We cut and drill parts for steel structures from large plate. Today each plate goes through three machines, and crane moves between them cost more time than the work itself. We want one CNC gantry machine that plasma cuts, marks and drills a plate where it lies.

1. Working area 12,000 x 2,500 mm for all three jobs, on plate up to 50 mm thick (400 kg/m²), laid on by crane.
2. Bevels up to 45° to either side, round closed contours, without stopping to unwind. The torch is our 300 A machine torch: 50 mm barrel, 3 kg.
3. Drilled holes up to 35 mm, placed within 1 mm. At least five tools, changed automatically, in our SK40 holders (DIN 69871, pull studs DIN 69872).
4. Part numbers that stay readable after blasting and painting.
5. Positioning at 50 m/min along and across the plate.
6. Our filter draws 5,000 m³/h through a round DN 400 duct at one end. Air must go down at the cut at 0.4 m/s or more.
7. Supply 400 V three-phase, 32 A, and air at 6 bar. The plasma source has its own supply.
8. Floor space 22 x 9 m on a flat slab, no pit. The slab takes 20 t of machine, plus the plate.
9. Nothing longer than 7 m may arrive, because of our doors.
10. Staff reach the plate on foot from one long side to lift off parts. Anyone who meets the moving bridge from either end must be able to stop it before it strikes them.
11. The hall is full of cutting dust and spatter.
12. Volume 40 machines a year. Cost to build at most €280,000, without plasma source and filter.

The designer's answer:

## What the plate and the drill demand

A 12 m plate, 50 mm thick, weighs 11.8 t and puts about 20 kN on every 2 m of table. The drill sets the forces. A 35 mm hole at 0.25 mm/rev, with 2,200 N/mm² of cutting force, needs 2,200 x 0.25 x 35² / 8 = 84 N m and about 5 kN of thrust. I design for 7 kN, to allow for blunt drills.

## One bridge, kept apart from the table

| Choice | Taken | Rejected, and why |
|---|---|---|
| Stations | Torch on one carriage, drill and marker on another, on one beam | A second bridge is 3.6 m long over its trip ropes. It takes the floor from 19.1 to 22.7 m, over the limit, and doubles the long drives |
| Long rails | On two separate beds | Rails on the table would move when a crane sets down 11.8 t |
| Long drive | Rack and pinion, both sides | Linear motors need costly magnet tracks, which collect steel dust; a screw over 14 m would whip |
| Tilt | Axle leaning 30°, aimed at the cutting point | A wrist 350 mm up throws the nozzle 247 mm sideways at 45°, and the carriages must chase it |
| Extraction | 28 zones, each with a damper | Over the whole table, 1.39 m³/s gives only about 0.04 m/s |
| Marking | Dot peening | Ink is lost in blasting |

The table has seven modules of 2 m. Bridge travel is 14 m, and all three tools share 13.6 m of it.

## A beam loaded from in front

The beam is a 500 x 250 x 16 hollow section on feet 4,730 mm apart. Taken as simply supported, it sags about 0.27 mm under a 620 kg drill station.

The spindle stands 645 mm ahead of the front rail, and the rails are 350 mm apart. Thrust therefore pulls up on the front rail with 7 x 995 / 350 = 20 kN, before the station's weight relieves it. So the drill carriage has a pair of guide blocks beside each of the drill's two side plates, and a third pair under the marker.

## Bevelling without unwinding

Turning the leaning axle by 100° tilts the torch 45°; its range of 125° gives 52°. A lean of 22.5° would reach 45° only at half a turn, where the tilt hardly responds. At 45° the nozzle's edge still clears the plate by 3 mm.

The upright axis is a hollow barrel with an 80 mm bore for the torch lead. A slip ring feeds the arm. The torch turns freely in its sleeve, so its lead doesn't twist.

In a crash the sleeve tips off its seat. A 300 N spring acting over 52 mm, against a nozzle 200 mm below, lets go at 78 N. Two switches report it.

## What each axis needs and gets

| Axis | Needs | Gets |
|---|---|---|
| Bridge | 3.85 t at 1 m/s²: 3.9 kN | 2 x 4 kN peak |
| Drill carriage | 0.62 t at 2 m/s²: 1.2 kN | 4 kN peak |
| Torch lift | about 140 kg: 1.4 kN | 2π x 1.27 / 0.004 x 0.9 = 1.8 kN |
| Drill feed | 7 kN | 2π x 6.4 / 0.005 x 0.9 = 7.2 kN rated, 20 kN peak |
| Torch rotation | about 25 kg at 0.25 m, to speed in 0.1 s: 35 N m | 1.27 x 60 x 0.85 = 65 N m |
| Torch tilt | about 12 kg, 125 mm off the leaning axle: 7 N m for its weight, 9 to reach speed in 0.1 s | 40 N m |
| Spindle | 84 N m | 70 x 72/28 = 180 N m, less belt loss |

The 70 N m spindle motor can't drive a 35 mm drill directly, hence the belt. It also leaves the spindle's top free for the tool release, whose 13 kN beats the 12 kN of the compressed disc springs. Two sliding racks hold three tools each.

## Cheap sections, milled where they must fit

At 40 machines a year, castings and press tools don't pay. The cost limit leads to sawn sections and laser-cut plate.

| Family | Material | Process, and what it asks |
|---|---|---|
| Beds, beams | S235 hollow section | Sawn, welded, stress relieved; raised seats are milled in line, with a 5 mm shoulder for the rail |
| Trucks, carriages, drill frame | S235 plate and flat bar, 12 to 25 mm | Laser cut or sawn, welded; guide faces milled afterwards |
| Table | S235, mostly 3 to 4 mm | Laser and bend; loose slats in slots, so that burnt ones lift out |
| Covers, cabinets | mainly DC01 sheet | Laser and bend |
| Torch arm | 5052-H32, axle plate 6061-T6 | Laser cut and welded, to keep the turning mass low |
| Screw housings, nut brackets | 6061-T6 | Sawn and milled |
| Spindle, quill, barrel, gears | 42CrMo4 | Turned; gears hobbed and hardened, spindle taper hardened and ground |
| Two hood caps | ABS, 2.5 mm | Thermoformed, with drawn-in sides |

Each bed is six segments of 2,880 mm, so no 17 m milling machine is needed. Flanges and dowels join them. On the beds, rails and racks are 3,360 mm long, and their joints stay at least 720 mm from the bed's.

Guides, racks, ball screws, motors, gearboxes and electrics are bought, except the board that reads the arc voltage.

## Leads, dust and air

The long energy chain glides in a trough on the left. Two chains behind the beam serve the carriages, and smaller ones feed drill and marker. Cabinets ride on the rear beam behind gasketed doors; the drive cabinet has a 1 kW cooler. Hoods cover the long rails, and guide blocks have wipers.

## Putting it together, and keeping it running

1. Level the beds between nuts on anchored studs; fit rails and racks.
2. Set the trucks on their blocks, fit the drives, then the bed hoods. Place the table between the beds.
3. Bolt on both beams, square the bridge, ream and dowel.
4. Mount carriages, lifts, torch head and drill head, then cabinets.
5. Weld up steps and chain trough on site; lay cables.

Each bridge drive comes off outward on its plate. The spindle motor slides in 20 mm for a belt change. Emptying a slag bin is slower: slats and the bolted combs above it must come out first.

## Check against the brief

| Need | Verdict |
|---|---|
| 1 Area, plate | Met by calculation: 13.6 m long and over 2.6 m wide for all tools, clear of the tool racks; about 5 N/mm² in the slats, 40 in the combs, against a yield of 235 |
| 2 Bevel | Met: 52°, endless |
| 3 Drilling | Torque and feed force met; six pockets. Full thrust on the table missed above the combs, thicker ones to be tested, see Slats. Position to be tested: full thrust may push the point 0.7 mm sideways, an estimate that leaves little |
| 4 Marks | To be tested after blasting and painting |
| 5 Speed | Met: 930 mm/s, or 56 m/min, with the torch arm turned back, see Stopping |
| 6 Air | 1.39 / 1.33 m² = 1.0 m/s with one zone open, 0.5 with two at a boundary. To be tested, as air also leaks over the partitions |
| 7 Supply | Mains missed: 22 kW, against √3 x 400 x 32 = 22.2 kVA, leaves no margin for the drives' power factor. The control must cap the spindle's 11 kW, of which a 35 mm drill at 25 m/min takes 2; then to be tested. Air to be tested: of the 6 bar, the tool release needs 6 x 12 / 13 = 5.5 bar at its cylinder, to be measured there with all lines laid |
| 8 Floor | Met: 19.1 x 7.9 m with guards and the console moved out, see Sides; mass estimated at 16.5 t |
| 9 Doors | Met: the longest piece, the beam with its panel arms, is 6.0 m |
| 10 Access | Steps and deck provided. Stopping missed with the arm turned forward and beside the ropes, elsewhere too on the present rope arms; longer ones to be tested, see below |
| 11 Dust | To be tested: long rails are hooded and cabinets sealed, but the beam's rails and rack lie open on top |
| 12 Cost | Not costed: bought parts and shop hours must be priced before release. Stock sections, rack drives and the single bridge serve it |

**Stopping.** At full speed the bridge brakes in 0.93² x 3.85 / (2 x 8) = 0.21 m, or 0.24 m with reaction. The front rope runs 0.28 m ahead of the torch hood. Pushed in by the 0.04 m that is left, a rope of 5.3 m pulls out by only 0.04² / 2.65 = 0.6 mm at its middle, too little for rope switches, which need some millimetres. All rope arms must be longer and stiffer, so that the switches trip in time, which is to be tested. Ahead of an arm turned forward the rope leads by only about 0.12 m. The control must therefore turn the arm back for fast moves, or hold them below 0.5 m/s. Over the last 0.16 m before the torch parks, it must also keep the arm clear of the right rope arm.

**Sides.** The control panels on the beam's ends reach beyond the ropes. They sweep over the steps, and about 260 mm past the left handrail. Nobody may stand there while the bridge runs. Both ropes must be widened to 6.2 m, past the panels, and the console moved out by 0.2 m, to leave 0.5 m beside them.

**Light plates.** The hold-down presses with 980 N, whose friction resists only about 25 N m. Small plates need their own clamps. These must come with the machine, low enough for the chip screen, which comes down close to the plate, and sized for a jammed drill at the spindle's peak of 260 N m, 1.5 times its rating. The control must ask for them first.

**Slats.** A hole drilled above a slat notches it, so the nesting should avoid them. Thrust of 7 kN right above a comb, midway between partitions, gives 0.2 x 7,000 x 500 / 2,500 = 280 N/mm², beyond the yield of S235 unless the plate spreads it; a sharp drill's 5 kN gives 200. A full plate's weight adds up to 40. The combs must be 10 mm thick, not 6: (280 + 40) x 6 / 10 = 192 N/mm², under the yield of 235.

## Short ropes, thin combs, loose plates

The model below still lacks these changes. Ropes, clamps and the limits on the torch arm hold up its release, since people can be hurt, and so does the missing costing; combs and the spindle's cap must be in before hand-over.

design.py (build123d, millimetres) builds the pieces and their assembly, and ends with product, the parts list, where each made piece names the folder of its shop programs. Its other words: bodies: what moves as one, the first standing still; joins: how the copies of a body hold; joints: a tree, each at 0 in the pose drawn; stops: copies that meet at the end of a range; couples: gears, screws, belts and cables; followers: pushed along until they touch; springs: their two ends; cables: drawn only; order: each copy with the way it comes from, and how far; show: about six seconds of the product at work; stands: false if it is held, hung or bolted down; mounted: what a wall, door or bench holds; slings: cloth or cord fast to two bodies; bends: pressed aside as the other moves; carries: the load of its use; yearly: how many are made in a year; spec: the ratings, loads, sizes and flows of such a product; drives: what moves each axis; tools: tool points with their payload. Part 1 of 7:

FILE: design.py
"""CNC plasma cutting, marking and drilling gantry for plate of 12,000 x 2,500.

x runs across the table, y along it from the front panel, z up from the floor. The pieces of one
link share that link's origin, so that a hole pattern is written once for both of its sides.
"""

import math
from collections import defaultdict
from contextlib import contextmanager
from dataclasses import dataclass, replace

from build123d import *


YEARLY = 40
X, Y, Z = Vector(1, 0, 0), Vector(0, 1, 0), Vector(0, 0, 1)
SIDES = (1, -1)
CUT = Mode.SUBTRACT

STEEL, SHEET, SHAFT_STEEL, ALLOY = "mild steel S235", "steel DC01", "alloy steel 42CrMo4", "aluminium 6061-T6"
BLUE, YELLOW, GUARD_YELLOW = "#10288c paint", "#f5a800 paint", "#f2d000 paint"
GREY, LIGHT_GREY, DARK, BLACK = "#8c9498 paint", "#b9c0c6 paint", "#34322f paint", "black paint"

PITCH = {3: 0.5, 4: 0.7, 5: 0.8, 6: 1, 8: 1.25, 10: 1.5, 12: 1.75, 16: 2, 20: 2.5}
TAP_DRILL = {3: 2.5, 4: 3.3, 5: 4.2, 6: 5, 8: 6.8, 10: 8.5, 12: 10.2, 16: 14, 20: 17.5}
CLEARANCE = {3: 3.4, 4: 4.5, 5: 5.5, 6: 6.6, 8: 9, 10: 11, 12: 13.5, 16: 17.5}
CAP_HEAD = {3: (5.5, 2.5), 4: (7, 3), 5: (8.5, 4), 6: (10, 5), 8: (13, 6), 10: (16, 8), 12: (18, 10), 16: (24, 14)}  # ISO 4762: across, key
BUTTON_HEAD = {3: (5.7, 2), 4: (7.6, 2.5), 5: (9.5, 3), 6: (10.5, 4)}  # ISO 7380: across, key
WASHERS = {5: (5.3, 10, 1), 6: (6.4, 17, 3), 10: (10.5, 20, 2), 16: (17, 30, 3)}  # ISO 7089, and DIN 7349 for M6: bore, outside, thickness
KEYS = {14: (5, 5, 2), 22: (6, 6, 2.5), 32: (10, 8, 3), 55: (16, 10, 4)}  # DIN 6885, by shaft: width, height, how far it stands out
CLINCH_HOLE = 6.4  # for a self-clinching nut M5
# Cap screws are of class 12.9, and all screws on the bridge are set with medium thread locker


@dataclass(frozen=True)
class Bolts:
    """A set of like screws: points on the joint face, the way to their heads, and what they grip."""

    d: int
    length: float
    grip: float
    way: Vector
    points: list
    button: bool = False
    washer: bool = False
    depth: float = 0  # of the thread, where a catalogue gives it

    @property
    def head(self):
        """How far from the joint face the heads bear."""
        return self.grip + (WASHERS[self.d][2] if self.washer else 0)

    def moved(self, place):
        turned = Location((0, 0, 0), place.orientation)
        return replace(self, way=(turned * Pos(self.way)).position, points=[(place * Pos(p)).position for p in self.points])


def grid(xs, ys, zs):
    """Points at every combination of the given coordinates."""
    xs, ys, zs = ([v] if isinstance(v, (int, float)) else list(v) for v in (xs, ys, zs))
    return [(x, y, z) for x in xs for y in ys for z in zs]


def both(half, middle=0):
    return (middle - half, middle + half)


def row(first, pitch, count):
    return [first + pitch * k for k in range(count)]


def polar(radius, angle):
    return (radius * math.cos(math.radians(angle)), radius * math.sin(math.radians(angle)))


def circle(diameter, count, z, start=0):
    """Points on a bolt circle about the z axis."""
    return [(*polar(diameter / 2, start + 360 * k / count), z) for k in range(count)]


def facing(point, way):
    """The place at a point whose z axis points that way."""
    return Plane(origin=point, z_dir=way).location


# ---------------------------------------------------------------- sketches


def outline(*corners):
    """A polygon; a corner with a third number is rounded with that radius."""
    with BuildSketch() as sketch:
        Polygon(*[c[:2] for c in corners], align=None)
        for u, v, radius in (c for c in corners if len(c) == 3):
            fillet(sketch.vertices().sort_by_distance((u, v, 0))[0], radius)
    return sketch.sketch


def window(us, vs, radius=0):
    with BuildSketch() as sketch:
        with Locations((sum(us) / 2, sum(vs) / 2)):
            size = abs(us[1] - us[0]), abs(vs[1] - vs[0])
            RectangleRounded(*size, radius) if radius else Rectangle(*size)
    return sketch.sketch


def hollow(us, vs, wall):
    """A cold-formed hollow section, with corners of twice its wall."""
    with BuildSketch() as sketch:
        add(window(us, vs, 2 * wall))
        add(window((min(us) + wall, max(us) - wall), (min(vs) + wall, max(vs) - wall), wall), mode=CUT)
    return sketch.sketch


def folded(thickness, *corners):
    """The section of a bent sheet that lies left of a line. Inside radius: one thickness, or a corner's third number."""
    points = [Vector(*c[:2]) for c in corners]
    ways = [(b - a).normalized() for a, b in zip(points, points[1:])]
    lefts = [Z.cross(w) for w in ways]
    mitres = [lefts[0], *((a + b) / (1 + a.dot(b)) for a, b in zip(lefts, lefts[1:])), lefts[-1]]
    far = [p + m * thickness for p, m in zip(points, mitres)]
    radii = [c[2] if len(c) == 3 else thickness for c in corners[1:-1]]
    outside = [a.cross(b).Z > 0 for a, b in zip(ways, ways[1:])]
    with BuildSketch() as sketch:
        with BuildLine():
            FilletPolyline(*points, radius=[r + thickness * out for r, out in zip(radii, outside)])
            FilletPolyline(*far, radius=[r + thickness * (not out) for r, out in zip(radii, outside)])
            Line(points[0], far[0])
            Line(points[-1], far[-1])
        make_face()
    return sketch.sketch


# ---------------------------------------------------------------- features, used inside BuildPart


def prism(axis, span, sketch, mode=Mode.ADD):
    """Extrudes a sketch along x, y or z; it is drawn in the other two coordinates, in their order."""
    plane, way = {"x": (Plane.YZ, X), "y": (Plane.XZ, Y), "z": (Plane.XY, Z)}[axis]
    extrude(Pos(way * min(span)) * (plane * sketch), abs(span[1] - span[0]), dir=way, mode=mode)


def block(xs, ys, zs, mode=Mode.ADD, radius=0):
    prism("z", zs, window(xs, ys, radius), mode)


def rods(points, way, diameter, length, mode=Mode.ADD):
    with Locations(*[facing(p, way) for p in points]):
        Cylinder(diameter / 2, length, align=(Align.CENTER, Align.CENTER, Align.MIN), mode=mode)


def bores(points, way, diameter, depth):
    rods(points, way, diameter, depth, CUT)


def disc(diameter, zs, mode=Mode.ADD):
    rods([(0, 0, min(zs))], Z, diameter, abs(zs[1] - zs[0]), mode)


def turned(*profile, mode=Mode.ADD):
    """Revolves a closed profile of (diameter, z) about the z axis."""
    revolve(Plane.XZ * outline(*[(d / 2, z) for d, z in profile]), Axis.Z, mode=mode)


def clear(bolts, sunk=0):
    """Clearance holes, with counterbores of that depth."""
    bores(bolts.points, bolts.way, CLEARANCE[bolts.d], bolts.grip)
    if sunk:
        bores([Vector(p) + bolts.way * bolts.grip for p in bolts.points], bolts.way, CAP_HEAD[bolts.d][0] + 1, sunk)


def slots(points, way, along, width, play, depth):
    """Holes that are drawn out by play each way, for a setting."""
    with BuildSketch(*[Plane(p, x_dir=along, z_dir=way) for p in points]) as sketch:
        SlotCenterToCenter(2 * play, width)
    extrude(sketch.sketch, depth, dir=way, mode=CUT)


def clear_slots(bolts, along, play):
    slots(bolts.points, bolts.way, along, CLEARANCE[bolts.d], play, bolts.grip)


def key(shaft, zs):
    """A bought shaft's own key, on +x."""
    width, _, proud = KEYS[shaft]
    block((0, shaft / 2 + proud), both(width / 2 - 0.02), zs)


def keyway(shaft):
    """Its width, and its depth from the axis."""
    return KEYS[shaft][0], shaft / 2 + KEYS[shaft][2] + 0.3


def keyed_bore(shaft, zs):
    width, depth = keyway(shaft)
    disc(shaft, zs, CUT)
    block((0, depth), both(width / 2), zs, CUT)


def thread_depth(bolts):
    return bolts.depth or math.ceil(bolts.length - bolts.head + 2 * PITCH[bolts.d])


def tap(bolts, through=0):
    """Tapped holes: through a wall, or blind with the tap drill three pitches deeper."""
    bores(bolts.points, -bolts.way, bolts.d, through or thread_depth(bolts))
    if not through:
        bores(bolts.points, -bolts.way, TAP_DRILL[bolts.d], thread_depth(bolts) + 3 * PITCH[bolts.d])


def tapped(*sets):
    """The threads of a bought part that these screws go into."""
    return [thread(False, b.d, p, Vector(p) - b.way * thread_depth(b)) for b in sets for p in b.points]


def thread(male, d, start, end, pitch=None):
    return {"male": male, "d": d, "pitch": pitch or PITCH[d], "from": list(start), "to": list(end)}


# ---------------------------------------------------------------- the list of pieces

PIECES = {}


def title(make):
    return make.__name__.removeprefix("make_").replace("_", " ").capitalize()


def made(material, finish, **more):
    def listed(make):
        PIECES[title(make)] = {"folder": make.__name__.removeprefix("make_"), "material": material, "finish": finish, **more}
        return make

    return listed


def bought(name, finish, material="steel", **more):
    def listed(make):
        PIECES[title(make)] = {"bought": name, "finish": finish, "material": material, **more}
        return make

    return listed


def hexagon(across_flats):
    return outline(*[polar(across_flats / math.sqrt(3), 60 * k) for k in range(6)])


def hexagon_nut(d, across_flats, height):
    with BuildPart() as part:
        prism("z", (0, height), hexagon(across_flats))
        disc(d, (0, height), CUT)
    return part.part


def screw(d, length, button=False):
    """A socket cap screw (ISO 4762) or button head screw (ISO 7380)."""
    across, key = (BUTTON_HEAD if button else CAP_HEAD)[d]
    height = 0.55 * d if button else d
    head = [(across, 0.08 * d), (0.85 * across, 0.3 * d), (0.45 * across + 0.1 * d, height)] if button else [(across, height)]
    with BuildPart() as part:
        turned((0, -length), (d, -length), (d, 0), (across, 0), *head, (0, height))
        prism("z", (0.5 * height, height), hexagon(key), CUT)
    return part.part


# ================================================================ BEDS
# A segment of the right bed, from y = 0; the left bed has the same segments, turned end for end.

BED_START, BED_LENGTH, BED_SEGMENTS = -470, 2880, 6
BED_IN, BED_OUT, BED_TOP, BED_HEM = 1880, 2185, 850, 62
BED_SEAM = 640
SEAM_GAP = 1
BED_RUN = (SEAM_GAP, BED_LENGTH - SEAM_GAP)
BED_BEAM_X, BED_BEAM_Z, BED_WALL = (1893, 2143), (470, 620), 8  # hollow section 250 x 150 x 8
BED_POSTS, POST_X = (470, BED_LENGTH - 470), (1993, BED_BEAM_X[1])
BED_FLANGE, FLANGE_Z = 20, (340, BED_BEAM_Z[1])  # the segments are bolted and dowelled end to end
BEARER, BEARERS = 8, row(240, 480, 6)  # carry the hood, over which one steps to the deck
SOLE_X, SOLE_Z, BED_FEET, ANCHORS = (1893, 2250), (60, 80), (1940, 2200), 75
STAY_X, STAY_Z, STAY_WIDTH = (1883, 1893), (SOLE_Z[0], 800), 60
SEAT_X, SEAT_Z = (2055, 2155), (620, 645)
# Guide seats are welded on end to end; after stress relief they are milled in one pass, with a shoulder against which the rail is set.
SHOULDER, X_SEAT_LENGTH, Y_SEAT_LENGTH = 5, BED_LENGTH // 3, 1080
X_RAIL = 2105
X_RAIL_LENGTH, X_RAIL_STARTS = 3360, row(240, 3360, 5)  # rails and racks run across the joints of the bed
X_RACK, X_RACK_Z = (2155, 2179), (622, 646)
SKIRT = [(2365, BED_HEM), (2365, 130, 12), (2305, 270, 12), (2305, 370, 12), (2362, 466, 5)]
SKIRT_ROOT = 548
CAP_LENGTH, CAP_KINK, CAP_LEAN = 210, 617, 140
JACK_HEAD, JACK_LENGTH, FOOT_THREAD, PAD_Z, FLOOR_PLATE = 12.5, 90, 20, (65, 90), 10
X_CAM, X_CAM_LENGTH, X_CAM_HEIGHT, CAM, SWITCH_GAP = 2064, 300, 35, 8, 1.5  # limit cams and their switches

# Profile rails by size: width, height, screw, its counterbore; block width, length, top, screw, hole pitches, thread depth.
RAILS = {35: (34, 29, 8, 12), 25: (23, 22, 6, 9), 20: (20, 17.5, 5, 8.5)}
BLOCKS = {35: (70, 112, 48, 8, 50, 50, 12), 25: (48, 84, 40, 6, 35, 35, 8), 20: (44, 78, 30, 5, 32, 36, 6)}

X_RAIL_BOLTS = Bolts(8, 30, 17, Z, grid(X_RAIL, range(40, X_RAIL_LENGTH, 80), SEAT_Z[1]))  # the rails' own caps close the counterbores
X_RACK_BOLTS = Bolts(6, 30, 17, X, grid(SEAT_X[1], range(120, X_RAIL_LENGTH, 240), 631))
FLANGE_BOLTS = Bolts(16, 60, 2 * BED_FLANGE, Y, grid(both(85, sum(BED_BEAM_X) / 2), -BED_FLANGE, (375, 430)))
FLANGE_DOWELS = grid(both(35, sum(BED_BEAM_X) / 2), 0, 402)  # reamed through both flanges when the bed is aligned at the works
STAY_BOLT_Z = (150, 570, 665, 722)
HOOD_BOLTS = Bolts(6, 12, 3, -X, grid(STAY_X[0], BED_POSTS, STAY_BOLT_Z[2:]), True)
PANEL_BOLTS = Bolts(6, 12, 2, -X, grid(STAY_X[0], BED_POSTS, STAY_BOLT_Z[:2]), True)
HALF_BED = BED_LENGTH / 2  # skirts and troughs are bent in half lengths
SKIRT_BOLTS = Bolts(6, 10, 2, X, grid(BED_BEAM_X[1], (240, HALF_BED - 240), 586), True)
STAY_BOLTS = Bolts(6, 12, 3, -X, grid(STAY_X[0], 0, STAY_BOLT_Z), True)
CAP_STAY = 15


def cap_bolts(end):
    return STAY_BOLTS.moved(Pos(0, -end * CAP_STAY, 0))


@made(STEEL, "zinc steel")
def make_anchor_pad():
    """Its stud stands still: the bed is levelled between two nuts, with the anchors tight."""
    with BuildPart() as part:
        block(both(40), both(ANCHORS + 20), (0, FLOOR_PLATE), radius=12)
        bores(grid(0, both(ANCHORS), 0), Z, 14, FLOOR_PLATE)  # for M12 floor anchors, which are drilled past the sole
    return part.part


@bought(f"ISO4017 M20x{JACK_LENGTH}", "zinc steel")
def make_jack_screw():
    with BuildPart() as part:
        prism("z", (0, JACK_HEAD), hexagon(30))
        disc(FOOT_THREAD, (-JACK_LENGTH, 0))
    return part.part


@bought("ISO4032 M20", "zinc steel")
def make_jack_nut():
    return hexagon_nut(FOOT_THREAD, 30, 18)


LEVELLING_FOOT, FOOT_SPINDLE = "levelling foot M20 whose spindle turns in a base of 110 with two anchor holes", (34, PAD_Z[1] - 8)


@bought(LEVELLING_FOOT, "zinc steel", grams=680)
def make_foot_base():
    with BuildPart() as part:
        turned((0, 0), (110, 0), (110, FLOOR_PLATE - 3), (104, FLOOR_PLATE), (0, FLOOR_PLATE))
        bores(circle(80, 2, 0), Z, 14, FLOOR_PLATE)  # for M12 floor anchors
    return part.part


@bought(LEVELLING_FOOT, "zinc steel", grams=290, threads=[thread(True, FOOT_THREAD, *grid(0, 0, FOOT_SPINDLE))])
def make_foot_spindle():
    with BuildPart() as part:
        turned((0, FLOOR_PLATE), (52, FLOOR_PLATE), (34, 20), (0, 20))
        prism("z", (20, FOOT_SPINDLE[0]), hexagon(24))
        disc(FOOT_THREAD, FOOT_SPINDLE)
    return part.part


@made(STEEL, BLACK)
def make_bed_sole():
    half = [(SOLE_X[0], 45), (POST_X[0] - 30, 45, 10), (POST_X[0] - 12, 88, 10), (POST_X[1] + 12, 88, 10), (POST_X[1] + 30, 45, 10), (SOLE_X[1], 45, 10)]
    with BuildPart() as part:
        prism("z", SOLE_Z, outline(*[(x, -y, *r) for x, y, *r in half], *reversed(half)))
        bores(grid((*BED_FEET, sum(POST_X) / 2), 0, SOLE_Z[0]), Z, 22, 20)  # for the studs; the middle one vents the post
    return part.part


@made(STEEL, BLACK)
def make_bed_post():
    with BuildPart() as part:
        prism("z", (SOLE_Z[1], BED_BEAM_Z[0]), hollow(POST_X, both(75), BED_WALL))
    return part.part


@made(STEEL, BLUE)
def make_bed_beam():
    with BuildPart() as part:
        prism("y", (BED_FLANGE, BED_LENGTH - BED_FLANGE), hollow(BED_BEAM_X, BED_BEAM_Z, BED_WALL))
        for y in (0, HALF_BED):
            tap(SKIRT_BOLTS.moved(Pos(0, y, 0)), BED_WALL)
    return part.part


@made(STEEL, BLACK)
def make_bed_flange():
    with BuildPart() as part:
        block(BED_BEAM_X, (0, BED_FLANGE), FLANGE_Z)
        clear(FLANGE_BOLTS)
        bores(FLANGE_DOWELS, Y, 16, BED_FLANGE)
    return part.part


@bought("ISO4032 M16", "zinc steel")
def make_flange_nut():
    return hexagon_nut(16, 24, 14.8)


@made(STEEL, BLACK)
def make_hood_bearer():
    """Stands on the beam inside the trucks' saddles, and reaches over them to the hood's lip."""
    foot, under, tip = (BED_IN + 30, BED_IN + 95), BED_TOP - 3, BED_OUT - 8
    arm = [(foot[1], under - 62, 20), (tip, under - 20, 4), (tip, under), (BED_IN + 10, under), (BED_IN + 10, under - 40, 5), (foot[0], under - 70, 20)]
    with BuildPart() as part:
        prism("y", both(BEARER / 2), outline(*[(x, BED_BEAM_Z[1]) for x in foot], *arm))
    return part.part


@made(STEEL, BLACK)
def make_bed_stay():
    with BuildPart() as part:
        block(STAY_X, both(STAY_WIDTH / 2), STAY_Z)
        tap(STAY_BOLTS, 10)
    return part.part


def over_seat(bolts):
    return replace(bolts, points=[p for p in bolts.points if p[1] < X_SEAT_LENGTH])


@made(STEEL, BLACK)
def make_x_guide_seat():
    ys = (SEAM_GAP, X_SEAT_LENGTH - SEAM_GAP)
    with BuildPart() as part:
        block(SEAT_X, ys, SEAT_Z)
        block((SEAT_X[0], X_RAIL - RAILS[35][0] / 2), ys, (SEAT_Z[1], SEAT_Z[1] + SHOULDER))
        tap(over_seat(X_RAIL_BOLTS), 25)
        tap(over_seat(X_RACK_BOLTS))
    return part.part


@made(STEEL, BLACK)
def make_x_limit_cam():
    """Over it the bridge only creeps: it is as long as the braking distance before the buffer."""
    with BuildPart() as part:
        block(both(CAM / 2), both(X_CAM_LENGTH / 2), (0, X_CAM_HEIGHT))
    return part.part


def rail_section(size, middle, base):
    width, height = RAILS[size][:2]
    half = [(width / 2 - 1, 0), (width / 2, 1), (width / 2, 0.3 * height), (0.36 * width, 0.42 * height), (0.36 * width, 0.58 * height), (width / 2, 0.7 * height), (width / 2, height)]
    return outline(*[(middle + u, base + v) for u, v in half], *[(middle - u, base + v) for u, v in reversed(half)])


def block_bolts(size, length, grip, washer=False):
    top, d, across, along, depth = BLOCKS[size][2:]
    return Bolts(d, length, grip, Z, grid(both(across / 2), both(along / 2), top), washer=washer, depth=depth)


def guide_block(size, bolts):
    """A ball block with its wipers and grease nipple, on a rail that runs along y on z = 0."""
    width, length, top = BLOCKS[size][:3]
    with BuildPart() as part:
        block(both(width / 2), both(length / 2 - 12), (6, top))
        block(both(width / 2 - 1), both(length / 2), (6, top - 1))
        rods([(0, length / 2, top - 8)], Y, 7, 8)
        prism("y", both(length), offset(rail_section(size, 0, 0), 0.04, kind=Kind.INTERSECTION, mode=Mode.PRIVATE), CUT)
        bores(bolts.points, -Z, bolts.d, thread_depth(bolts))
    return part.part


X_GUIDE, X_RACK_SET = "linear guide size 35, rail and ball block", "helical rack and pinion set module 2"


@bought(X_GUIDE, "steel", grams=20400)
def make_x_rail():
    with BuildPart() as part:
        prism("y", (0.05, X_RAIL_LENGTH - 0.05), rail_section(35, X_RAIL, SEAT_Z[1]))
        clear(X_RAIL_BOLTS, RAILS[35][3])
    return part.part


@bought(X_RACK_SET, "steel", grams=13800)
def make_x_rack():
    with BuildPart() as part:
        block(X_RACK, (0.05, X_RAIL_LENGTH - 0.05), (X_RACK_Z[0], X_RACK_Z[1] - 2))  # to the pitch line
        clear(X_RACK_BOLTS, 7)
    return part.part


@made(STEEL, BLUE)
def make_bed_hood():
    with BuildPart() as part:
        prism("y", BED_RUN, folded(3, (BED_OUT, BED_TOP - 25), (BED_OUT, BED_TOP), (BED_IN, BED_TOP), (BED_IN, BED_SEAM + SEAM_GAP)))
        clear(HOOD_BOLTS)
        for y in (*both(860, HALF_BED), *both(555, HALF_BED)):  # ports for the grease gun
            for z in (700, 735):
                prism("x", (BED_IN, STAY_X[0]), window(both(35, y), both(6, z), 5), CUT)
    return part.part


@made(SHEET, BLUE)
def make_bed_panel():
    with BuildPart() as part:
        block((STAY_X[0] - 2, STAY_X[0]), BED_RUN, (BED_HEM, BED_SEAM - SEAM_GAP))
        clear(PANEL_BOLTS)
    return part.part


@made(SHEET, BLUE)
def make_bed_skirt():
    with BuildPart() as part:
        prism("y", (SEAM_GAP, HALF_BED - SEAM_GAP), folded(2, *SKIRT, (BED_BEAM_X[1] + 2, 566, 5), (BED_BEAM_X[1] + 2, 602)))
        clear(SKIRT_BOLTS)
    return part.part


# The end caps close a bed toward -y (end = 1) or toward +y (end = -1); they lean back below the kink.
def cap_line(end, inset=0):
    return [(-end * (CAP_LENGTH - inset), BED_TOP), (-end * (CAP_LENGTH - inset), CAP_KINK), (-end * (CAP_LENGTH - CAP_LEAN - inset), BED_HEM)]


def cap_room(end):
    return outline((0, BED_TOP), *cap_line(end, 2.1), (0, BED_HEM))


def cap_plate(end):
    with BuildPart() as part:
        prism("x", (BED_IN, SKIRT[0][0]), folded(2, *cap_line(end)[::end]))
        prism("y", both(CAP_LENGTH), outline((BED_IN, BED_HEM), *SKIRT, (BED_OUT, SKIRT_ROOT), (BED_OUT, BED_TOP, 6), (BED_IN, BED_TOP, 6)), Mode.INTERSECT)
    return part.part


def cap_hood(end):
    with BuildPart() as part:
        prism("y", both(CAP_LENGTH), folded(3, (BED_OUT, SKIRT_ROOT), (BED_OUT, BED_TOP), (BED_IN, BED_TOP), (BED_IN, BED_SEAM)))
        prism("x", (BED_IN, BED_OUT), cap_room(end), Mode.INTERSECT)
        clear(cap_bolts(end))
    return part.part


def cap_skirt(end):
    with BuildPart() as part:
        prism("y", both(CAP_LENGTH), folded(1.5, *SKIRT, (BED_OUT + 1, SKIRT_ROOT - 0.5)))
        prism("x", (BED_IN, SKIRT[0][0]), cap_room(end), Mode.INTERSECT)
    return part.part


@made(SHEET, BLUE)
def make_right_cap_plate():
    return cap_plate(1)


@made(SHEET, BLUE)
def make_left_cap_plate():
    return cap_plate(-1)


@made(SHEET, BLUE)
def make_cap_panel():
    with BuildPart() as part:
        block((BED_IN, STAY_X[0]), both(CAP_LENGTH), (BED_HEM, BED_SEAM))
        prism("x", (BED_IN, BED_OUT), cap_room(1), Mode.INTERSECT)
        clear(cap_bolts(1))
    return part.part


@made(SHEET, BLUE)
def make_right_cap_hood():
    return cap_hood(1)


@made(SHEET, BLUE)
def make_left_cap_hood():
    return cap_hood(-1)


@made(SHEET, BLUE)
def make_right_cap_skirt():
    return cap_skirt(1)


@made(SHEET, BLUE)
def make_left_cap_skirt():
    return cap_skirt(-1)


# ================================================================ TABLE
# A module from y = 0

TABLE_HALF, TABLE_TOP, TABLE_BOTTOM, TABLE_WALL = 1350, 840, 90, 4
TABLE_IN, TABLE_FLOOR = TABLE_HALF - TABLE_WALL, TABLE_BOTTOM + TABLE_WALL + 3
MODULE, MODULES, ZONE, ZONES = 2000, 7, 500, 4
END_TUBE, END_BOTTOM = 30, 15
ZONE_MIDDLES = row(ZONE / 2 + 2, ZONE, ZONES)
DUCT = [(TABLE_IN - 1, 660), (840, 540), (840, TABLE_FLOOR)]
DUCT_X, PORT_Z, PORT = DUCT[1][0] + 3, 330, (300, 260)
OUTLET_X, OUTLET, SPIGOT = 1090, 400, 145  # spigot for round duct DN 400
PARTITION, PARTITION_TOP, COMB_Z, COMBS, COMB, COMB_LAP = 4, 740, (700, 780), (-1230, -410, 410, 1230), 6, 10
PARTITIONS = row(0, ZONE, ZONES) + [MODULE - PARTITION]
SLAT, SLAT_Z, SLAT_PITCH, SLAT_HALF = 4, (740, TABLE_TOP), 100, 1300
SLATS = row(SLAT_PITCH / 2, SLAT_PITCH, MODULE // SLAT_PITCH)
BIN_X, BIN_HALF, BIN_HEIGHT = (-1300, 760), 225, 200
BIN_EYES = both(600, sum(BIN_X) / 2)
TABLE_FEET = grid(both(TABLE_HALF - 10), (200, MODULE - 200), 0)
DAMPER_STROKE, OVERTRAVEL, DAMPER_BARREL = 150, 10, 300  # the flap seats that much before the cylinder's end
DAMPER_BOLTS = Bolts(8, 16, TABLE_WALL, X, [(TABLE_IN, -23, PORT_Z - 23), (TABLE_IN, 23, PORT_Z + 23)])  # two of the four
FLAP = 4
FLAP_BOLT = Bolts(10, 20, FLAP, -X, [(DUCT_X + FLAP, 0, PORT_Z)])
DECK_X, GRATING, MESH = (1355, 1875), 30, 33
DECK_BRACKET, LUG, LUG_LENGTH = 6, 3, 55
FILLER_BOLTS = Bolts(6, 10, 3, -Y, grid(row(1440, 180, 3), 0, 785), True)
SEAM_BOLT = Bolts(10, 25, 2 * DECK_BRACKET, Y, [(1385, -DECK_BRACKET, 740)])  # join the modules, bracket to bracket
LUG_BOLT = Bolts(10, 25, 2 * DECK_BRACKET + LUG, Y, [(1385, -DECK_BRACKET, 590)])
COMB_BOLT = Bolts(8, 16, COMB, -X, [(COMB / 2, ZONE + PARTITION + 10, 720)])  # bonds a comb to the table, on bare faces


@made(STEEL, "zinc steel", threads=[thread(False, FOOT_THREAD, *grid(0, 0, PAD_Z))])
def make_foot_pad():
    with BuildPart() as part:
        block(both(30), both(20), PAD_Z)
        disc(FOOT_THREAD, PAD_Z, CUT)
    return part.part


def table_wall_section():
    return folded(TABLE_WALL, (TABLE_HALF - 90, TABLE_BOTTOM), (TABLE_HALF, TABLE_BOTTOM), (TABLE_HALF, TABLE_TOP), (TABLE_HALF - 40, TABLE_TOP))


@made(STEEL, BLUE)
def make_table_wall():
    with BuildPart() as part:
        prism("y", (0, MODULE), table_wall_section())
    return part.part


@made(STEEL, BLUE)
def make_table_duct_wall():
    with BuildPart() as part:
        prism("y", (0, MODULE), table_wall_section())
        for y in ZONE_MIDDLES:
            clear(DAMPER_BOLTS.moved(Pos(0, y, 0)))
        bores(grid(TABLE_IN, ZONE_MIDDLES, PORT_Z), X, 18, TABLE_WALL)  # for the air and valve lines
    return part.part


@made(STEEL, DARK)
def make_table_floor():
    with BuildPart() as part:
        block(both(TABLE_IN - 6), (0, MODULE / 2), (TABLE_FLOOR - 3, TABLE_FLOOR))
    return part.part


@made(STEEL, DARK)
def make_duct_side():
    with BuildPart() as part:
        prism("y", (0, MODULE), folded(3, *DUCT))
        for y in ZONE_MIDDLES:
            prism("x", (DUCT_X - 3, DUCT_X), window(both(PORT[0] / 2, y), both(PORT[1] / 2, PORT_Z), 30), CUT)
    return part.part


def duct_cap():
    """Welded all round into the duct's mouth."""
    (wall, high), (_, low), _ = DUCT
    with BuildPart() as part:
        prism("y", (0, PARTITION), outline((DUCT_X, TABLE_FLOOR), (wall, TABLE_FLOOR), (TABLE_IN, TABLE_FLOOR + 2), (TABLE_IN, high - 3.2), (DUCT_X, low - 2.6, 4)))
    return part.part


@made(STEEL, DARK)
def make_duct_cap():
    return duct_cap()


@made(STEEL, DARK)
def make_outlet_cap():
    with BuildPart() as part:
        add(duct_cap())
        bores([(OUTLET_X, 0, PORT_Z)], Y, OUTLET - 10, PARTITION)
    return part.part


@made(STEEL, DARK)
def make_partition():
    with BuildPart() as part:
        left = [(-TABLE_IN, PARTITION_TOP), (-TABLE_IN, TABLE_FLOOR + 10), (10 - TABLE_IN, TABLE_FLOOR)]
        prism("y", (0, PARTITION), outline(*left, *DUCT[:0:-1], (TABLE_IN, DUCT[0][1] + 0.3), (TABLE_IN, PARTITION_TOP)))
        for x in COMBS:
            block(both(COMB / 2 + 0.5, x), (0, PARTITION), (COMB_Z[0], PARTITION_TOP), CUT)
    return part.part


@made(STEEL, DARK)
def make_comb_lug():
    """Welded to a partition; its face toward the comb is masked, and takes the arc's current."""
    x, y, z = COMB_BOLT.points[0]
    with BuildPart() as part:
        block((x, x + 20), both(10, y), (z - 60, PARTITION_TOP))
        tap(COMB_BOLT, 20)
    return part.part


@made(STEEL, "blackened steel")  # combs and slats have no coat, and meet on their bare cut edges
def make_slat_comb():
    with BuildPart() as part:
        block(both(COMB / 2), (0.5, MODULE - 0.5), (COMB_Z[0] - COMB_LAP, COMB_Z[1]))
        for y in PARTITIONS:
            block(both(COMB / 2), (y - 1, y + PARTITION + 1), (COMB_Z[0] - COMB_LAP, COMB_Z[0]), CUT)
        for y in SLATS:
            block(both(COMB / 2), both(SLAT / 2 + 0.4, y), (SLAT_Z[0], COMB_Z[1]), CUT)
        clear(COMB_BOLT)
    return part.part


@made(STEEL, "blackened steel")
def make_slat():
    with BuildPart() as part:
        block(both(SLAT_HALF), both(SLAT / 2), SLAT_Z)
    return part.part


@made(STEEL, DARK)
def make_slag_bin():
    top, relief = TABLE_FLOOR + BIN_HEIGHT, 10
    with BuildPart() as part:
        prism("x", (BIN_X[0] + relief, BIN_X[1] - relief), folded(4, (-BIN_HALF, top), (-BIN_HALF, TABLE_FLOOR), (BIN_HALF, TABLE_FLOOR), (BIN_HALF, top)))
        prism("y", both(BIN_HALF - relief), folded(4, (BIN_X[0], top), (BIN_X[0], TABLE_FLOOR), (BIN_X[1], TABLE_FLOOR), (BIN_X[1], top)))
        bores(grid(BIN_EYES, -BIN_HALF, top - 50), Y, 50, 2 * BIN_HALF)  # lifting eyes, in the walls along which the sling pulls
    return part.part


@made(STEEL, DARK)
def make_damper_flap():
    with BuildPart() as part:
        prism("x", (DUCT_X, DUCT_X + FLAP), window(both(PORT[0] / 2 + 20), both(PORT[1] / 2 + 20, PORT_Z), 30))
        clear(FLAP_BOLT)
    return part.part


DAMPER_CYLINDER = "pneumatic cylinder 50 x 160, non-rotating, with 24 V bus valve"


@bought(DAMPER_CYLINDER, "aluminium", "aluminium", grams=1500, threads=tapped(DAMPER_BOLTS))
def make_damper_cylinder():
    with BuildPart() as part:
        prism("x", (TABLE_IN - DAMPER_BARREL, TABLE_IN), window(both(32), both(32, PORT_Z), 6))
        bores([(TABLE_IN - DAMPER_BARREL, 0, PORT_Z)], X, 20.1, 100 + DAMPER_STROKE)
        tap(DAMPER_BOLTS)
    return part.part


@bought(DAMPER_CYLINDER, "chrome", grams=750, threads=tapped(FLAP_BOLT))
def make_damper_rod():
    with BuildPart() as part:
        rods(FLAP_BOLT.points, X, 20, TABLE_IN - DAMPER_BARREL + 100 - DUCT_X - FLAP)
        tap(FLAP_BOLT)
    return part.part


@made(STEEL, BLUE)
def make_end_rail():
    with BuildPart() as part:
        prism("x", both(TABLE_HALF - END_TUBE), hollow((0, END_TUBE), (0, END_TUBE), 2))
    return part.part


@made(STEEL, BLUE)
def make_end_post():
    with BuildPart() as part:
        prism("z", (END_BOTTOM, TABLE_TOP), hollow(both(END_TUBE / 2), (0, END_TUBE), 2))
    return part.part


END_PANEL = ((SEAM_GAP, TABLE_HALF - END_TUBE), (5, 8), (END_BOTTOM + END_TUBE, TABLE_TOP - END_TUBE))


@made(SHEET, BLUE)
def make_end_panel():
    with BuildPart() as part:
        block(*END_PANEL)
    return part.part


@made(SHEET, BLUE)
def make_outlet_panel():
    with BuildPart() as part:
        block(*END_PANEL)
        bores([(TABLE_HALF - END_TUBE + SEAM_GAP - OUTLET_X, 0, PORT_Z)], Y, OUTLET + 4, END_TUBE)
    return part.part


@made(SHEET, BLUE)
def make_outlet_spigot():
    with BuildPart() as part:
        disc(OUTLET, (0, SPIGOT))
        disc(OUTLET - 4, (0, SPIGOT), CUT)
        block((0, OUTLET), both(0.25), (0, SPIGOT), CUT)  # the welded seam
    return part.part


@made(STEEL, GREY)
def make_deck_bracket():
    top = TABLE_TOP - GRATING
    with BuildPart() as part:
        prism("y", (0, DECK_BRACKET), outline((TABLE_HALF, top), (DECK_X[1] - 5, top), (DECK_X[1] - 5, top - 50), (TABLE_HALF + 50, top - 260), (TABLE_HALF, top - 260)))
        tap(FILLER_BOLTS, DECK_BRACKET)
        clear(SEAM_BOLT)
        clear(LUG_BOLT)
    return part.part


@bought("tubular cable lug M10 for 70 mm2", "#c87850 paint", "copper", grams=45)
def make_work_lug():
    """The arc's current returns from each module by this lug; the brackets are bare under it."""
    with BuildPart() as part:
        prism("y", (0, LUG), window(both(12), (-25, 13), 5))
        rods([(0, 8, -22)], -Z, 16, LUG_LENGTH - 22)
        block(both(6), (0, 10), (-26, -18))
        bores([(0, 0, 0)], Y, 10.5, LUG)
    return part.part


@made(SHEET, GREY)
def make_filler():
    with BuildPart() as part:
        block((TABLE_HALF + 15, DECK_X[1]), (-3, 0), (END_BOTTOM, TABLE_TOP))
        clear(FILLER_BOLTS)
    return part.part


def grating(width, length):
    """Pressed grating: bars 3 thick on a mesh of about 33."""
    across, along = round(width / MESH), round(length / MESH)
    cell = (width - 3) / across, (length - 3) / along
    with BuildPart() as part:
        cells = [Wire.make_rect(cell[0] - 3, cell[1] - 3).moved(at) for at in GridLocations(*cell, across, along)]
        extrude(Face(Wire.make_rect(width, length), cells), GRATING, dir=Z, clean=False)
    return part.part


@bought("pressed grating 2000 x 520 x 30", "zinc steel", grams=21000)
def make_deck_grating():
    return grating(DECK_X[1] - DECK_X[0], MODULE - 4)


# The work on the table: middle (x, y), width, length, thickness.
WORK, NEXT_WORK = ((100, 2450), 2000, 4700, 15), ((70, 7650), 2000, 3400, 15)


@bought("steel plate 4700 x 2000 x 15", "#a0705c paint", prop=True)
def make_work_plate():
    with BuildPart() as part:
        block(both(WORK[1] / 2), both(WORK[2] / 2), (0, WORK[3]))
    return part.part


@bought("steel plate 3400 x 2000 x 15", "#d8bc9c paint", prop=True)
def make_next_plate():
    with BuildPart() as part:
        block(both(NEXT_WORK[1] / 2), both(NEXT_WORK[2] / 2), (0, NEXT_WORK[3]))
    return part.part


# ================================================================ STEPS

STEPS_X, STEPS_START, BAY, BAYS = 2450, 320, 1400, 10
TREAD, GOING, RISE, TOP_TREAD = 290, 265, 200, 560
STEP_TUBE, STRINGER = 40, 30
TIERS = [(STEPS_X + GOING * k, TOP_TREAD - RISE * k - GRATING) for k in range(3)]  # inner edge, bearing height
SILL_LENGTH, LOW_BEARER = 2 * GOING + TREAD, 330
STEP_FEET = (STEPS_X + 40, STEPS_X + SILL_LENGTH - 60)


def step_tube(axis, length):
    with BuildPart() as part:
        prism(axis, (0, length), hollow(both(STEP_TUBE / 2), both(STEP_TUBE / 2), 2))
    return part.part


@made(STEEL, LIGHT_GREY)
def make_step_sill():
    return step_tube("x", SILL_LENGTH)


@made(STEEL, LIGHT_GREY)
def make_top_bearer():
    return step_tube("x", TREAD)


@made(STEEL, LIGHT_GREY)
def make_middle_bearer():
    return step_tube("x", LOW_BEARER)


@made(STEEL, LIGHT_GREY)
def make_long_step_post():
    return step_tube("z", 2 * RISE - STEP_TUBE)


@made(STEEL, LIGHT_GREY)
def make_short_step_post():
    return step_tube("z", RISE - STEP_TUBE)


@made(STEEL, LIGHT_GREY)
def make_stringer():
    with BuildPart() as part:
        prism("y", (3, BAY - 3), hollow((0, STRINGER), (0, STRINGER), 2))
    return part.part


@bought("pressed grating 1394 x 228 x 30", "zinc steel", grams=6800)
def make_tread_grating():
    return grating(TREAD - 2 * STRINGER - 2, BAY - 6)


# ================================================================ CORNER GUARDS

GUARD_TUBE, GUARD_WALL, GUARD_BEND, GUARD_TOP = 101.6, 5, 155, 365
GUARD_CORNER, GUARD_WING, GUARD_ANGLE, GUARD_POST = 540, 480, 45, 420
GUARD_END = (GUARD_CORNER + polar(GUARD_WING, GUARD_ANGLE)[0], polar(GUARD_WING, GUARD_ANGLE)[1])
KICK_Z, KICK = (FLOOR_PLATE, 210), 40
GUARD_PATH = [(-GUARD_END[0], GUARD_END[1], FLOOR_PLATE), (-GUARD_END[0], GUARD_END[1], GUARD_TOP), (-GUARD_CORNER, 0, GUARD_TOP)]
GUARD_PATH += [(-x, y, z) for x, y, z in reversed(GUARD_PATH)]
WING_SPAN = math.hypot(GUARD_END[0] - GUARD_POST, GUARD_END[1])
WING_ANGLE = math.degrees(math.atan2(GUARD_END[1], GUARD_END[0] - GUARD_POST))
GUARDS = [Pos(2930, BED_START - 450, 0) * Rot(0, 0, 46), Pos(2930, BED_START + BED_LENGTH * BED_SEGMENTS + 450, 0) * Rot(0, 0, 180 - 46)]
RAMP_X, RAMP_Y = (10 - BED_IN, -10 - TABLE_HALF), 450


def bent_tube(path, diameter, wall, radius):
    points = [Vector(p) for p in path]
    with BuildPart() as part:
        with BuildLine() as line:
            start = points[0]
            for before, corner, after in zip(points, points[1:], points[2:]):
                into, out = (corner - before).normalized(), (after - corner).normalized()
                cut = radius * math.tan(math.radians(into.get_angle(out) / 2))
                Line(start, corner - into * cut)
                start = corner + out * cut
                TangentArc(corner - into * cut, start, tangent=into)
            Line(start, points[-1])
        with BuildSketch(Plane(points[0], z_dir=points[1] - points[0])):
            Circle(diameter / 2)
            Circle(diameter / 2 - wall, mode=CUT)
        sweep(path=line.wire())
    return part.part


def coped_post(diameter, wall, zs, ends):
    """A tube whose ends at those heights are coped to a rail of its own size that runs along x."""
    with BuildPart() as part:
        disc(diameter, zs)
        disc(diameter - 2 * wall, zs, CUT)
        bores(grid(-diameter, 0, ends), X, diameter + 0.2, 2 * diameter)
    return part.part


@made(STEEL, GUARD_YELLOW)
def make_guard_rail():
    return bent_tube(GUARD_PATH, GUARD_TUBE, GUARD_WALL, GUARD_BEND)


@made(STEEL, GUARD_YELLOW)
def make_guard_post():
    return coped_post(GUARD_TUBE, GUARD_WALL, (FLOOR_PLATE, GUARD_TOP - 24), [GUARD_TOP])


@made(STEEL, GUARD_YELLOW)
def make_guard_foot():
    with BuildPart() as part:
        block(both(85), both(85), (0, FLOOR_PLATE), radius=15)
        bores(grid(both(62), both(62), 0) + [(0, 0, 0)], Z, 14, FLOOR_PLATE)  # for M12 floor anchors; the middle one vents the tube
    return part.part


@made(STEEL, YELLOW)
def make_cable_ramp():
    """Covers the air line, the work lead and the earth on the floor between bed and table."""
    half = [(135, 0), (95, 0), (45, 42)]
    with BuildPart() as part:
        prism("x", RAMP_X, folded(3, *[(RAMP_Y - y, z) for y, z in half], *[(RAMP_Y + y, z) for y, z in reversed(half)]))
        bores(grid(both(200, sum(RAMP_X) / 2), both(122, RAMP_Y), 0), Z, 7, 3)  # for M6 floor anchors
    return part.part


def kick_board(span):
    with BuildPart() as part:
        prism("x", (GUARD_TUBE / 2, span - GUARD_TUBE / 2), hollow(both(KICK / 2), KICK_Z, 3))
    return part.part


@made(STEEL, GUARD_YELLOW)
def make_middle_kick_board():
    return kick_board(2 * GUARD_POST)


@made(STEEL, GUARD_YELLOW)
def make_wing_kick_board():
    return kick_board(WING_SPAN)


# ================================================================ RAILING AND CHAIN TROUGH

RAILING_X, RAILING_TUBE, RAILING_WALL = -2900, 33.7, 4  # a post to each half segment: 300 N a metre on the rail give 150 MPa at its foot
HANDRAIL_Z, KNEE_RAIL_Z, HOOP_BEND = 890, 480, 120
HOOP = [(-2075, -695, 0), (-2460, -1125, 0), (-2720, -1125, 0), (RAILING_X, -945, 0), (RAILING_X, BED_START, 0)]
HOOP_POSTS = [(0, 0.08), (1, 0.4), (3, 0.66)]  # which straight of the hoop, and how far along it
TROUGH_X, TROUGH_Z = (RAILING_X + RAILING_TUBE / 2, -2420), (90, 630)
X_CHAIN, X_CHAIN_BEND, SUPPLY_Z, MAIN_SWITCH_Z = (-2695, -2650, -2605, -2670), 200, 170, 560
BOX, BOX_BOLTS = (60, 150, 68), Bolts(5, 10, 4, X, grid(0, 0, both(44)))
SUPPLY_BOX, MAIN_SWITCH = (Pos(X_CHAIN[1], 0, z) * Rot(0, 0, 90) for z in (SUPPLY_Z, MAIN_SWITCH_Z))
TROUGH_END, SUPPLY_PORT = 6, ((130, 54), 20)
CHAIN_INSIDE, GUIDE_HALF, GUIDE_HEIGHT, TOW_Z = (138, 46), 92, 170, 400
CHAIN_FOOT_BOLTS = Bolts(5, 16, 3, Z, grid(0, both(77), 0))
X_CHAIN_FOOT = Pos(X_CHAIN[1], 200, TROUGH_Z[0] + 4) * Rot(0, 0, 90)
CHAIN_FOOT_HALF, CHAIN_HEIGHT = 30, CHAIN_INSIDE[1] + 6
GLIDE_BARS, GLIDE_LEG = 4, 30  # on each wall of the guide, up to the chain's fixed end
TROUGH_FOOT_X, TROUGH_FOOT_WIDTH, TROUGH_FOOT_WALL = (-2570, -2430), 50, 3  # hollow section 90 x 50 x 3


def through(bolts, wall):
    """The same screws, for nuts behind a wall of that thickness."""
    return replace(bolts, grip=bolts.grip + wall, points=[Vector(p) - bolts.way * wall for p in bolts.points])


@made(STEEL, "zinc steel")
def make_railing_foot():
    with BuildPart() as part:
        block(both(60), both(60), (0, FLOOR_PLATE), radius=12)
        bores(grid(both(42), both(42), 0) + [(0, 0, 0)], Z, 11, FLOOR_PLATE)
    return part.part


@made(STEEL, BLACK)
def make_railing_post():
    return coped_post(RAILING_TUBE, RAILING_WALL, (FLOOR_PLATE, HANDRAIL_Z - 10), [HANDRAIL_Z])


@made(STEEL, BLACK)
def make_hoop_post():
    return coped_post(RAILING_TUBE, RAILING_WALL, (FLOOR_PLATE, KNEE_RAIL_Z - 10), [KNEE_RAIL_Z])


@made(STEEL, BLACK)
def make_hoop_spacer():
    return coped_post(RAILING_TUBE, RAILING_WALL, (KNEE_RAIL_Z + 10, HANDRAIL_Z - 10), [KNEE_RAIL_Z, HANDRAIL_Z])


@made(STEEL, BLACK)
def make_hoop():
    return bent_tube(HOOP, RAILING_TUBE, RAILING_WALL, HOOP_BEND)


@bought("ribbed plug for tube 33.7", "black plastic", "LDPE", grams=6)
def make_tube_plug():
    stem = RAILING_TUBE - 2 * RAILING_WALL + 0.05
    with BuildPart() as part:
        turned((0, 4), (RAILING_TUBE - 4, 4), (RAILING_TUBE, 2), (RAILING_TUBE, 0), (stem, 0), (stem, -10), (stem - 2, -12), (stem - 5, -12), (stem - 5, 1), (0, 1))
    return part.part


@made(STEEL, BLACK)
def make_handrail():
    with BuildPart() as part:
        rods([(RAILING_X, 0, HANDRAIL_Z)], Y, RAILING_TUBE, BED_LENGTH)
        bores([(RAILING_X, 0, HANDRAIL_Z)], Y, RAILING_TUBE - 2 * RAILING_WALL, BED_LENGTH)
    return part.part


@made(SHEET, BLACK)
def make_chain_trough():
    with BuildPart() as part:
        (out, inner), (low, high) = TROUGH_X, TROUGH_Z
        prism("y", (0, HALF_BED), folded(2, (out, high), (out, low), (inner, low), (inner, low + 160)))
        clear(through(CHAIN_FOOT_BOLTS.moved(X_CHAIN_FOOT), 4))
    return part.part


@made(STEEL, BLACK)
def make_trough_foot():
    """Stands across from each post, under the guide's inner wall and beside the leads on the floor."""
    with BuildPart() as part:
        prism("x", TROUGH_FOOT_X, hollow(both(TROUGH_FOOT_WIDTH / 2), (0, TROUGH_Z[0]), TROUGH_FOOT_WALL))
    return part.part


@made(SHEET, BLACK)
def make_chain_guide():
    """Between its walls the upper run of the X chain glides on the lower one."""
    (left, right), low = both(GUIDE_HALF, X_CHAIN[1]), TROUGH_Z[0] + 2
    with BuildPart() as part:
        prism("y", (SEAM_GAP, HALF_BED - SEAM_GAP), folded(2, (left, low + GUIDE_HEIGHT), (left, low), (right, low), (right, low + GUIDE_HEIGHT)))
        clear(through(CHAIN_FOOT_BOLTS.moved(X_CHAIN_FOOT), 4))
    return part.part


@made(SHEET, BLACK)
def make_glide_bar():
    """Spot welded to the guide's wall; where there is no lower run, it carries the upper one clear of the fixed lines."""
    wall, top = GUIDE_HALF - 2, X_CHAIN_FOOT.position.Z + CHAIN_HEIGHT
    with BuildPart() as part:
        prism("y", both(HALF_BED / 2 - SEAM_GAP), folded(2, (wall, top - GLIDE_LEG), (wall, top), (CHAIN_INSIDE[0] / 2, top)))
    return part.part


@bought("fixed end bracket of a 138 x 46 energy chain, with strain relief", "black plastic", "PA6", grams=180)
def make_chain_foot():
    width, height = CHAIN_INSIDE
    with BuildPart() as part:
        block(both(CHAIN_FOOT_HALF), both(width / 2 + 3), (0, CHAIN_HEIGHT))
        block(both(12), both(width / 2 + 14), (0, CHAIN_FOOT_BOLTS.grip))
        block(both(CHAIN_FOOT_HALF), both(width / 2), (0, height), CUT)
        clear(CHAIN_FOOT_BOLTS)
    return part.part


@bought("moving end flange of a 138 x 46 energy chain, with strain relief", "black plastic", "PA6", grams=220)
def make_chain_flange():
    width, height = CHAIN_INSIDE
    with BuildPart() as part:
        block((0, 40), both(width / 2 + 5), both(height / 2 + 7))
        block((0, BOX_BOLTS.grip), both(15), both(52))
        block((0, 40), both(width / 2), both(height / 2), CUT)
        clear(BOX_BOLTS)
    return part.part


@made(STEEL, BLACK)
def make_trough_end():
    (width, height), corner = SUPPLY_PORT
    with BuildPart() as part:
        block(TROUGH_X, (-TROUGH_END, 0), TROUGH_Z)
        prism("y", (-TROUGH_END, 0), window(both(width / 2, X_CHAIN[1]), both(height / 2, SUPPLY_Z), corner), CUT)  # mains, air, gases and torch lead come in here, by the box's glands
        for at in (SUPPLY_BOX, MAIN_SWITCH):
            tap(BOX_BOLTS.moved(at), TROUGH_END)
    return part.part


def wall_box():
    block((0, BOX[0]), both(BOX[1] / 2), both(BOX[2] / 2))
    block((0, BOX_BOLTS.grip), both(15), both(52))
    clear(BOX_BOLTS)

@bought("terminal box with glands and sockets, 400 V 32 A and 24 V", "#c8ccd0 paint", "aluminium", grams=900)
def make_terminal_box():
    with BuildPart() as part:
        wall_box()
    return part.part


@bought("lockable main switch 400 V 40 A in its box", "#c8ccd0 plastic", "PC", grams=500)
def make_main_switch():
    with BuildPart() as part:
        wall_box()
        rods([(BOX[0] / 2, 45, 0)], Z, 48, BOX[2] / 2 + 10)
        block(both(22, BOX[0] / 2), both(6, 45), (0, BOX[2] / 2 + 32), radius=4)
    return part.part


# ================================================================ BOUGHT DRIVE PARTS
# Motors and gearboxes: flange on z = 0, shaft toward -z. Catalogue sizes


@dataclass(frozen=True)
class Motor:
    name: str
    flange: float
    pilot: float
    circle: float
    screw: tuple  # size, length, flange thickness
    shaft: tuple  # diameter, length
    length: float

    @property
    def bolts(self):
        return Bolts(*self.screw, Z, circle(self.circle, 4, 0, 45))

    @property
    def socket(self):
        """One keyed socket for power, brake and encoder."""
        return (0, self.flange / 2 + 16, 0.88 * self.length)


X_MOTOR = Motor("AC servo motor 1.5 kW 400 V 3.5 A, 4.8 N m, absolute encoder, 24 V spring brake 12 N m", 130, 110, 145, (8, 25, 12), (22, 55), 215)
Y_MOTOR = Motor("high-inertia AC servo motor 1 kW 400 V 2.8 A, 3.2 N m, 2.1 kg cm2, to 6,000 rpm, absolute encoder, 24 V spring brake 3.8 N m", 80, 70, 90, (6, 20, 8), (19, 35), 165)
SMALL_MOTOR = Motor("AC servo motor 400 W 400 V 1.2 A, 1.27 N m, absolute encoder, 24 V brake 2.2 N m", 60, 50, 70, (4, 16, 7), (14, 30), 150)
FEED_MOTOR = Motor("AC servo motor 2 kW 400 V 5 A, 6.4 N m, absolute encoder, 24 V brake 8 N m", 100, 95, 115, (8, 25, 10), (19, 55), 230)
TILT_MOTOR = Motor("flat AC servo motor 200 W 400 V 0.7 A, 0.64 N m, absolute encoder, 24 V brake", 70, 50, 80, (4, 16, 7), (11, 22), 80)
SPINDLE_MOTOR = Motor("spindle motor 11 kW 400 V 23 A, 70 N m, to 12,000 rpm, with encoder and fan", 170, 130, 200, (12, 50, 18), (32, 80), 460)


def motor_case(m):
    half, waist = m.flange / 2, m.circle / 2 - CAP_HEAD[m.screw[0]][0] / 2 - 1
    cut = waist * math.sqrt(2) - half
    with BuildPart() as part:
        block(both(half), both(half), (0, m.screw[2]), radius=4)
        prism("z", (0, 0.8 * m.length), outline((half, -cut), (half, cut), (cut, half), (-cut, half), (-half, cut), (-half, -cut), (-cut, -half), (cut, -half)))
        disc(min(2 * waist - 4, m.flange - 2), (0, m.length))
        disc(m.pilot, (-3, 0))
        size = 0.07 * min(m.length, 170)
        prism("y", (0, m.socket[1]), window(both(size), both(size, m.socket[2]), 3))
        disc(m.shaft[0] + 0.1, (-3, 0.75 * m.length), CUT)
        disc(0.5 * m.flange + 1, (0.18 * m.length, 0.65 * m.length), CUT)
        clear(m.bolts)
    return part.part


def motor_rotor(m):
    with BuildPart() as part:
        disc(m.shaft[0], (-m.shaft[1], 0.75 * m.length - 0.1))
        disc(0.5 * m.flange, (0.18 * m.length + 0.1, 0.65 * m.length - 0.1))
    return part.part


@bought(X_MOTOR.name, BLACK, grams=6700)
def make_x_motor():
    return motor_case(X_MOTOR)


@bought(X_MOTOR.name, "steel", grams=1900)
def make_x_rotor():
    return motor_rotor(X_MOTOR)


@bought(Y_MOTOR.name, BLACK, grams=2600)
def make_y_motor():
    return motor_case(Y_MOTOR)


@bought(Y_MOTOR.name, "steel", grams=950)
def make_y_rotor():
    return motor_rotor(Y_MOTOR)


@bought(SMALL_MOTOR.name, BLACK, grams=1350)
def make_small_motor():
    return motor_case(SMALL_MOTOR)


@bought(SMALL_MOTOR.name, "steel", grams=350)
def make_small_rotor():
    return motor_rotor(SMALL_MOTOR)


@bought(FEED_MOTOR.name, BLACK, grams=5300)
def make_feed_motor():
    return motor_case(FEED_MOTOR)


@bought(FEED_MOTOR.name, "steel", grams=1500)
def make_feed_rotor():
    return motor_rotor(FEED_MOTOR)


@bought(TILT_MOTOR.name, BLACK, grams=900)
def make_tilt_motor():
    return motor_case(TILT_MOTOR)


@bought(TILT_MOTOR.name, "steel", grams=250)
def make_tilt_rotor():
    return motor_rotor(TILT_MOTOR)


@bought(SPINDLE_MOTOR.name, BLACK, grams=48000)
def make_spindle_motor():
    return motor_case(SPINDLE_MOTOR)


@bought(SPINDLE_MOTOR.name, "steel", grams=14000)
def make_spindle_rotor():
    diameter, length = SPINDLE_MOTOR.shaft
    with BuildPart() as part:
        add(motor_rotor(SPINDLE_MOTOR))
        key(diameter, (5 - length, -12))
    return part.part


def motor_seat(m, at):
    """Opens a gearbox for that motor and for its own input hub."""
    way = at.z_axis.direction
    bores([at.position], -way, m.pilot + 0.05, 4)
    bores([at.position], -way, m.shaft[0] + 12.1, m.shaft[1] + 11)
    tap(m.bolts.moved(at))


def input_hub(m):
    """The clamp hub and sun shaft of a gearbox, under the motor's flange."""
    with BuildPart() as part:
        disc(m.shaft[0] + 12, (-m.shaft[1] - 10, -5))
        disc(m.shaft[0], (-m.shaft[1] - 1, -5), CUT)
    return part.part


@dataclass(frozen=True)
class Output:
    """A gearbox's keyed shaft. A washer and a screw in the shaft's end draw the pinion against the collar."""

    d: int
    length: float
    face: float  # from the flange to the pinion's outer face
    washer: tuple  # DIN 440: screw, outside, thickness
    screw: float
    collar: float = 7

    @property
    def bolt(self):
        return Bolts(self.washer[0], self.screw, self.face - self.length + self.washer[2], -Z, [(0, 0, -self.length)])


def output_shaft(o, inside):
    with BuildPart() as part:
        disc(o.d, (-o.length, inside))
        disc(o.d + 8, (-o.collar, 10))
        key(o.d, (4 - o.length, -o.collar - 4))
        tap(o.bolt)
    return part.part


def output_room(o, depth):
    disc(o.d + 0.1, (0, depth), CUT)
    disc(o.d + 8.1, (-o.collar, 10.1), CUT)


PINION_PITCH, PINION_WIDTH = 200 / math.pi, 24  # 30 helical teeth of module 2: 200 a turn
X_RATIO, Y_RATIO = 10, 16  # the drill's carriage has ten times the inertia of its motor and gearbox, the torch's five times
X_GEARBOX, X_OUTPUT, X_ELBOW = "right-angle planetary gearbox 10:1 size 115, with clamp hub", Output(32, 65, 79, (12, 44, 4), 40), 100
X_MOTOR_SEAT = Plane((0, 86, X_ELBOW), x_dir=-Z, z_dir=Y).location
X_PILOT, X_PLATE = 90, 12
X_GEARBOX_BOLTS = Bolts(8, 25, X_PLATE, -Z, grid(both(46), both(46), 0))


@bought(X_GEARBOX, DARK, grams=9500, threads=tapped(X_GEARBOX_BOLTS, X_MOTOR.bolts.moved(X_MOTOR_SEAT)))
def make_x_gearbox():
    with BuildPart() as part:
        block(both(57), both(57), (0, X_ELBOW + 57), radius=5)
        prism("y", (57, 86), window(both(65), both(65, X_ELBOW), 5))
        disc(X_PILOT, (-6, 0))
        output_room(X_OUTPUT, X_ELBOW + 17)
        motor_seat(X_MOTOR, X_MOTOR_SEAT)
        bores([(0, 16, X_ELBOW)], Y, X_MOTOR.shaft[0] + 12.1, 10)
        tap(X_GEARBOX_BOLTS)
    return part.part


@bought(X_GEARBOX, "steel", grams=400)
def make_x_gearbox_input():
    with BuildPart() as part:
        add(input_hub(X_MOTOR))
        disc(X_MOTOR.shaft[0], (-69.7, -60))
    return part.part


@bought(X_GEARBOX, "steel", grams=1200, threads=tapped(X_OUTPUT.bolt))
def make_x_gearbox_output():
    return output_shaft(X_OUTPUT, X_ELBOW + 16)


Y_GEARBOX, Y_OUTPUT, Y_GEARBOX_LENGTH = "planetary gearbox 16:1 size 80, with clamp hub", Output(22, 48, 59, (8, 28, 3), 25), 110
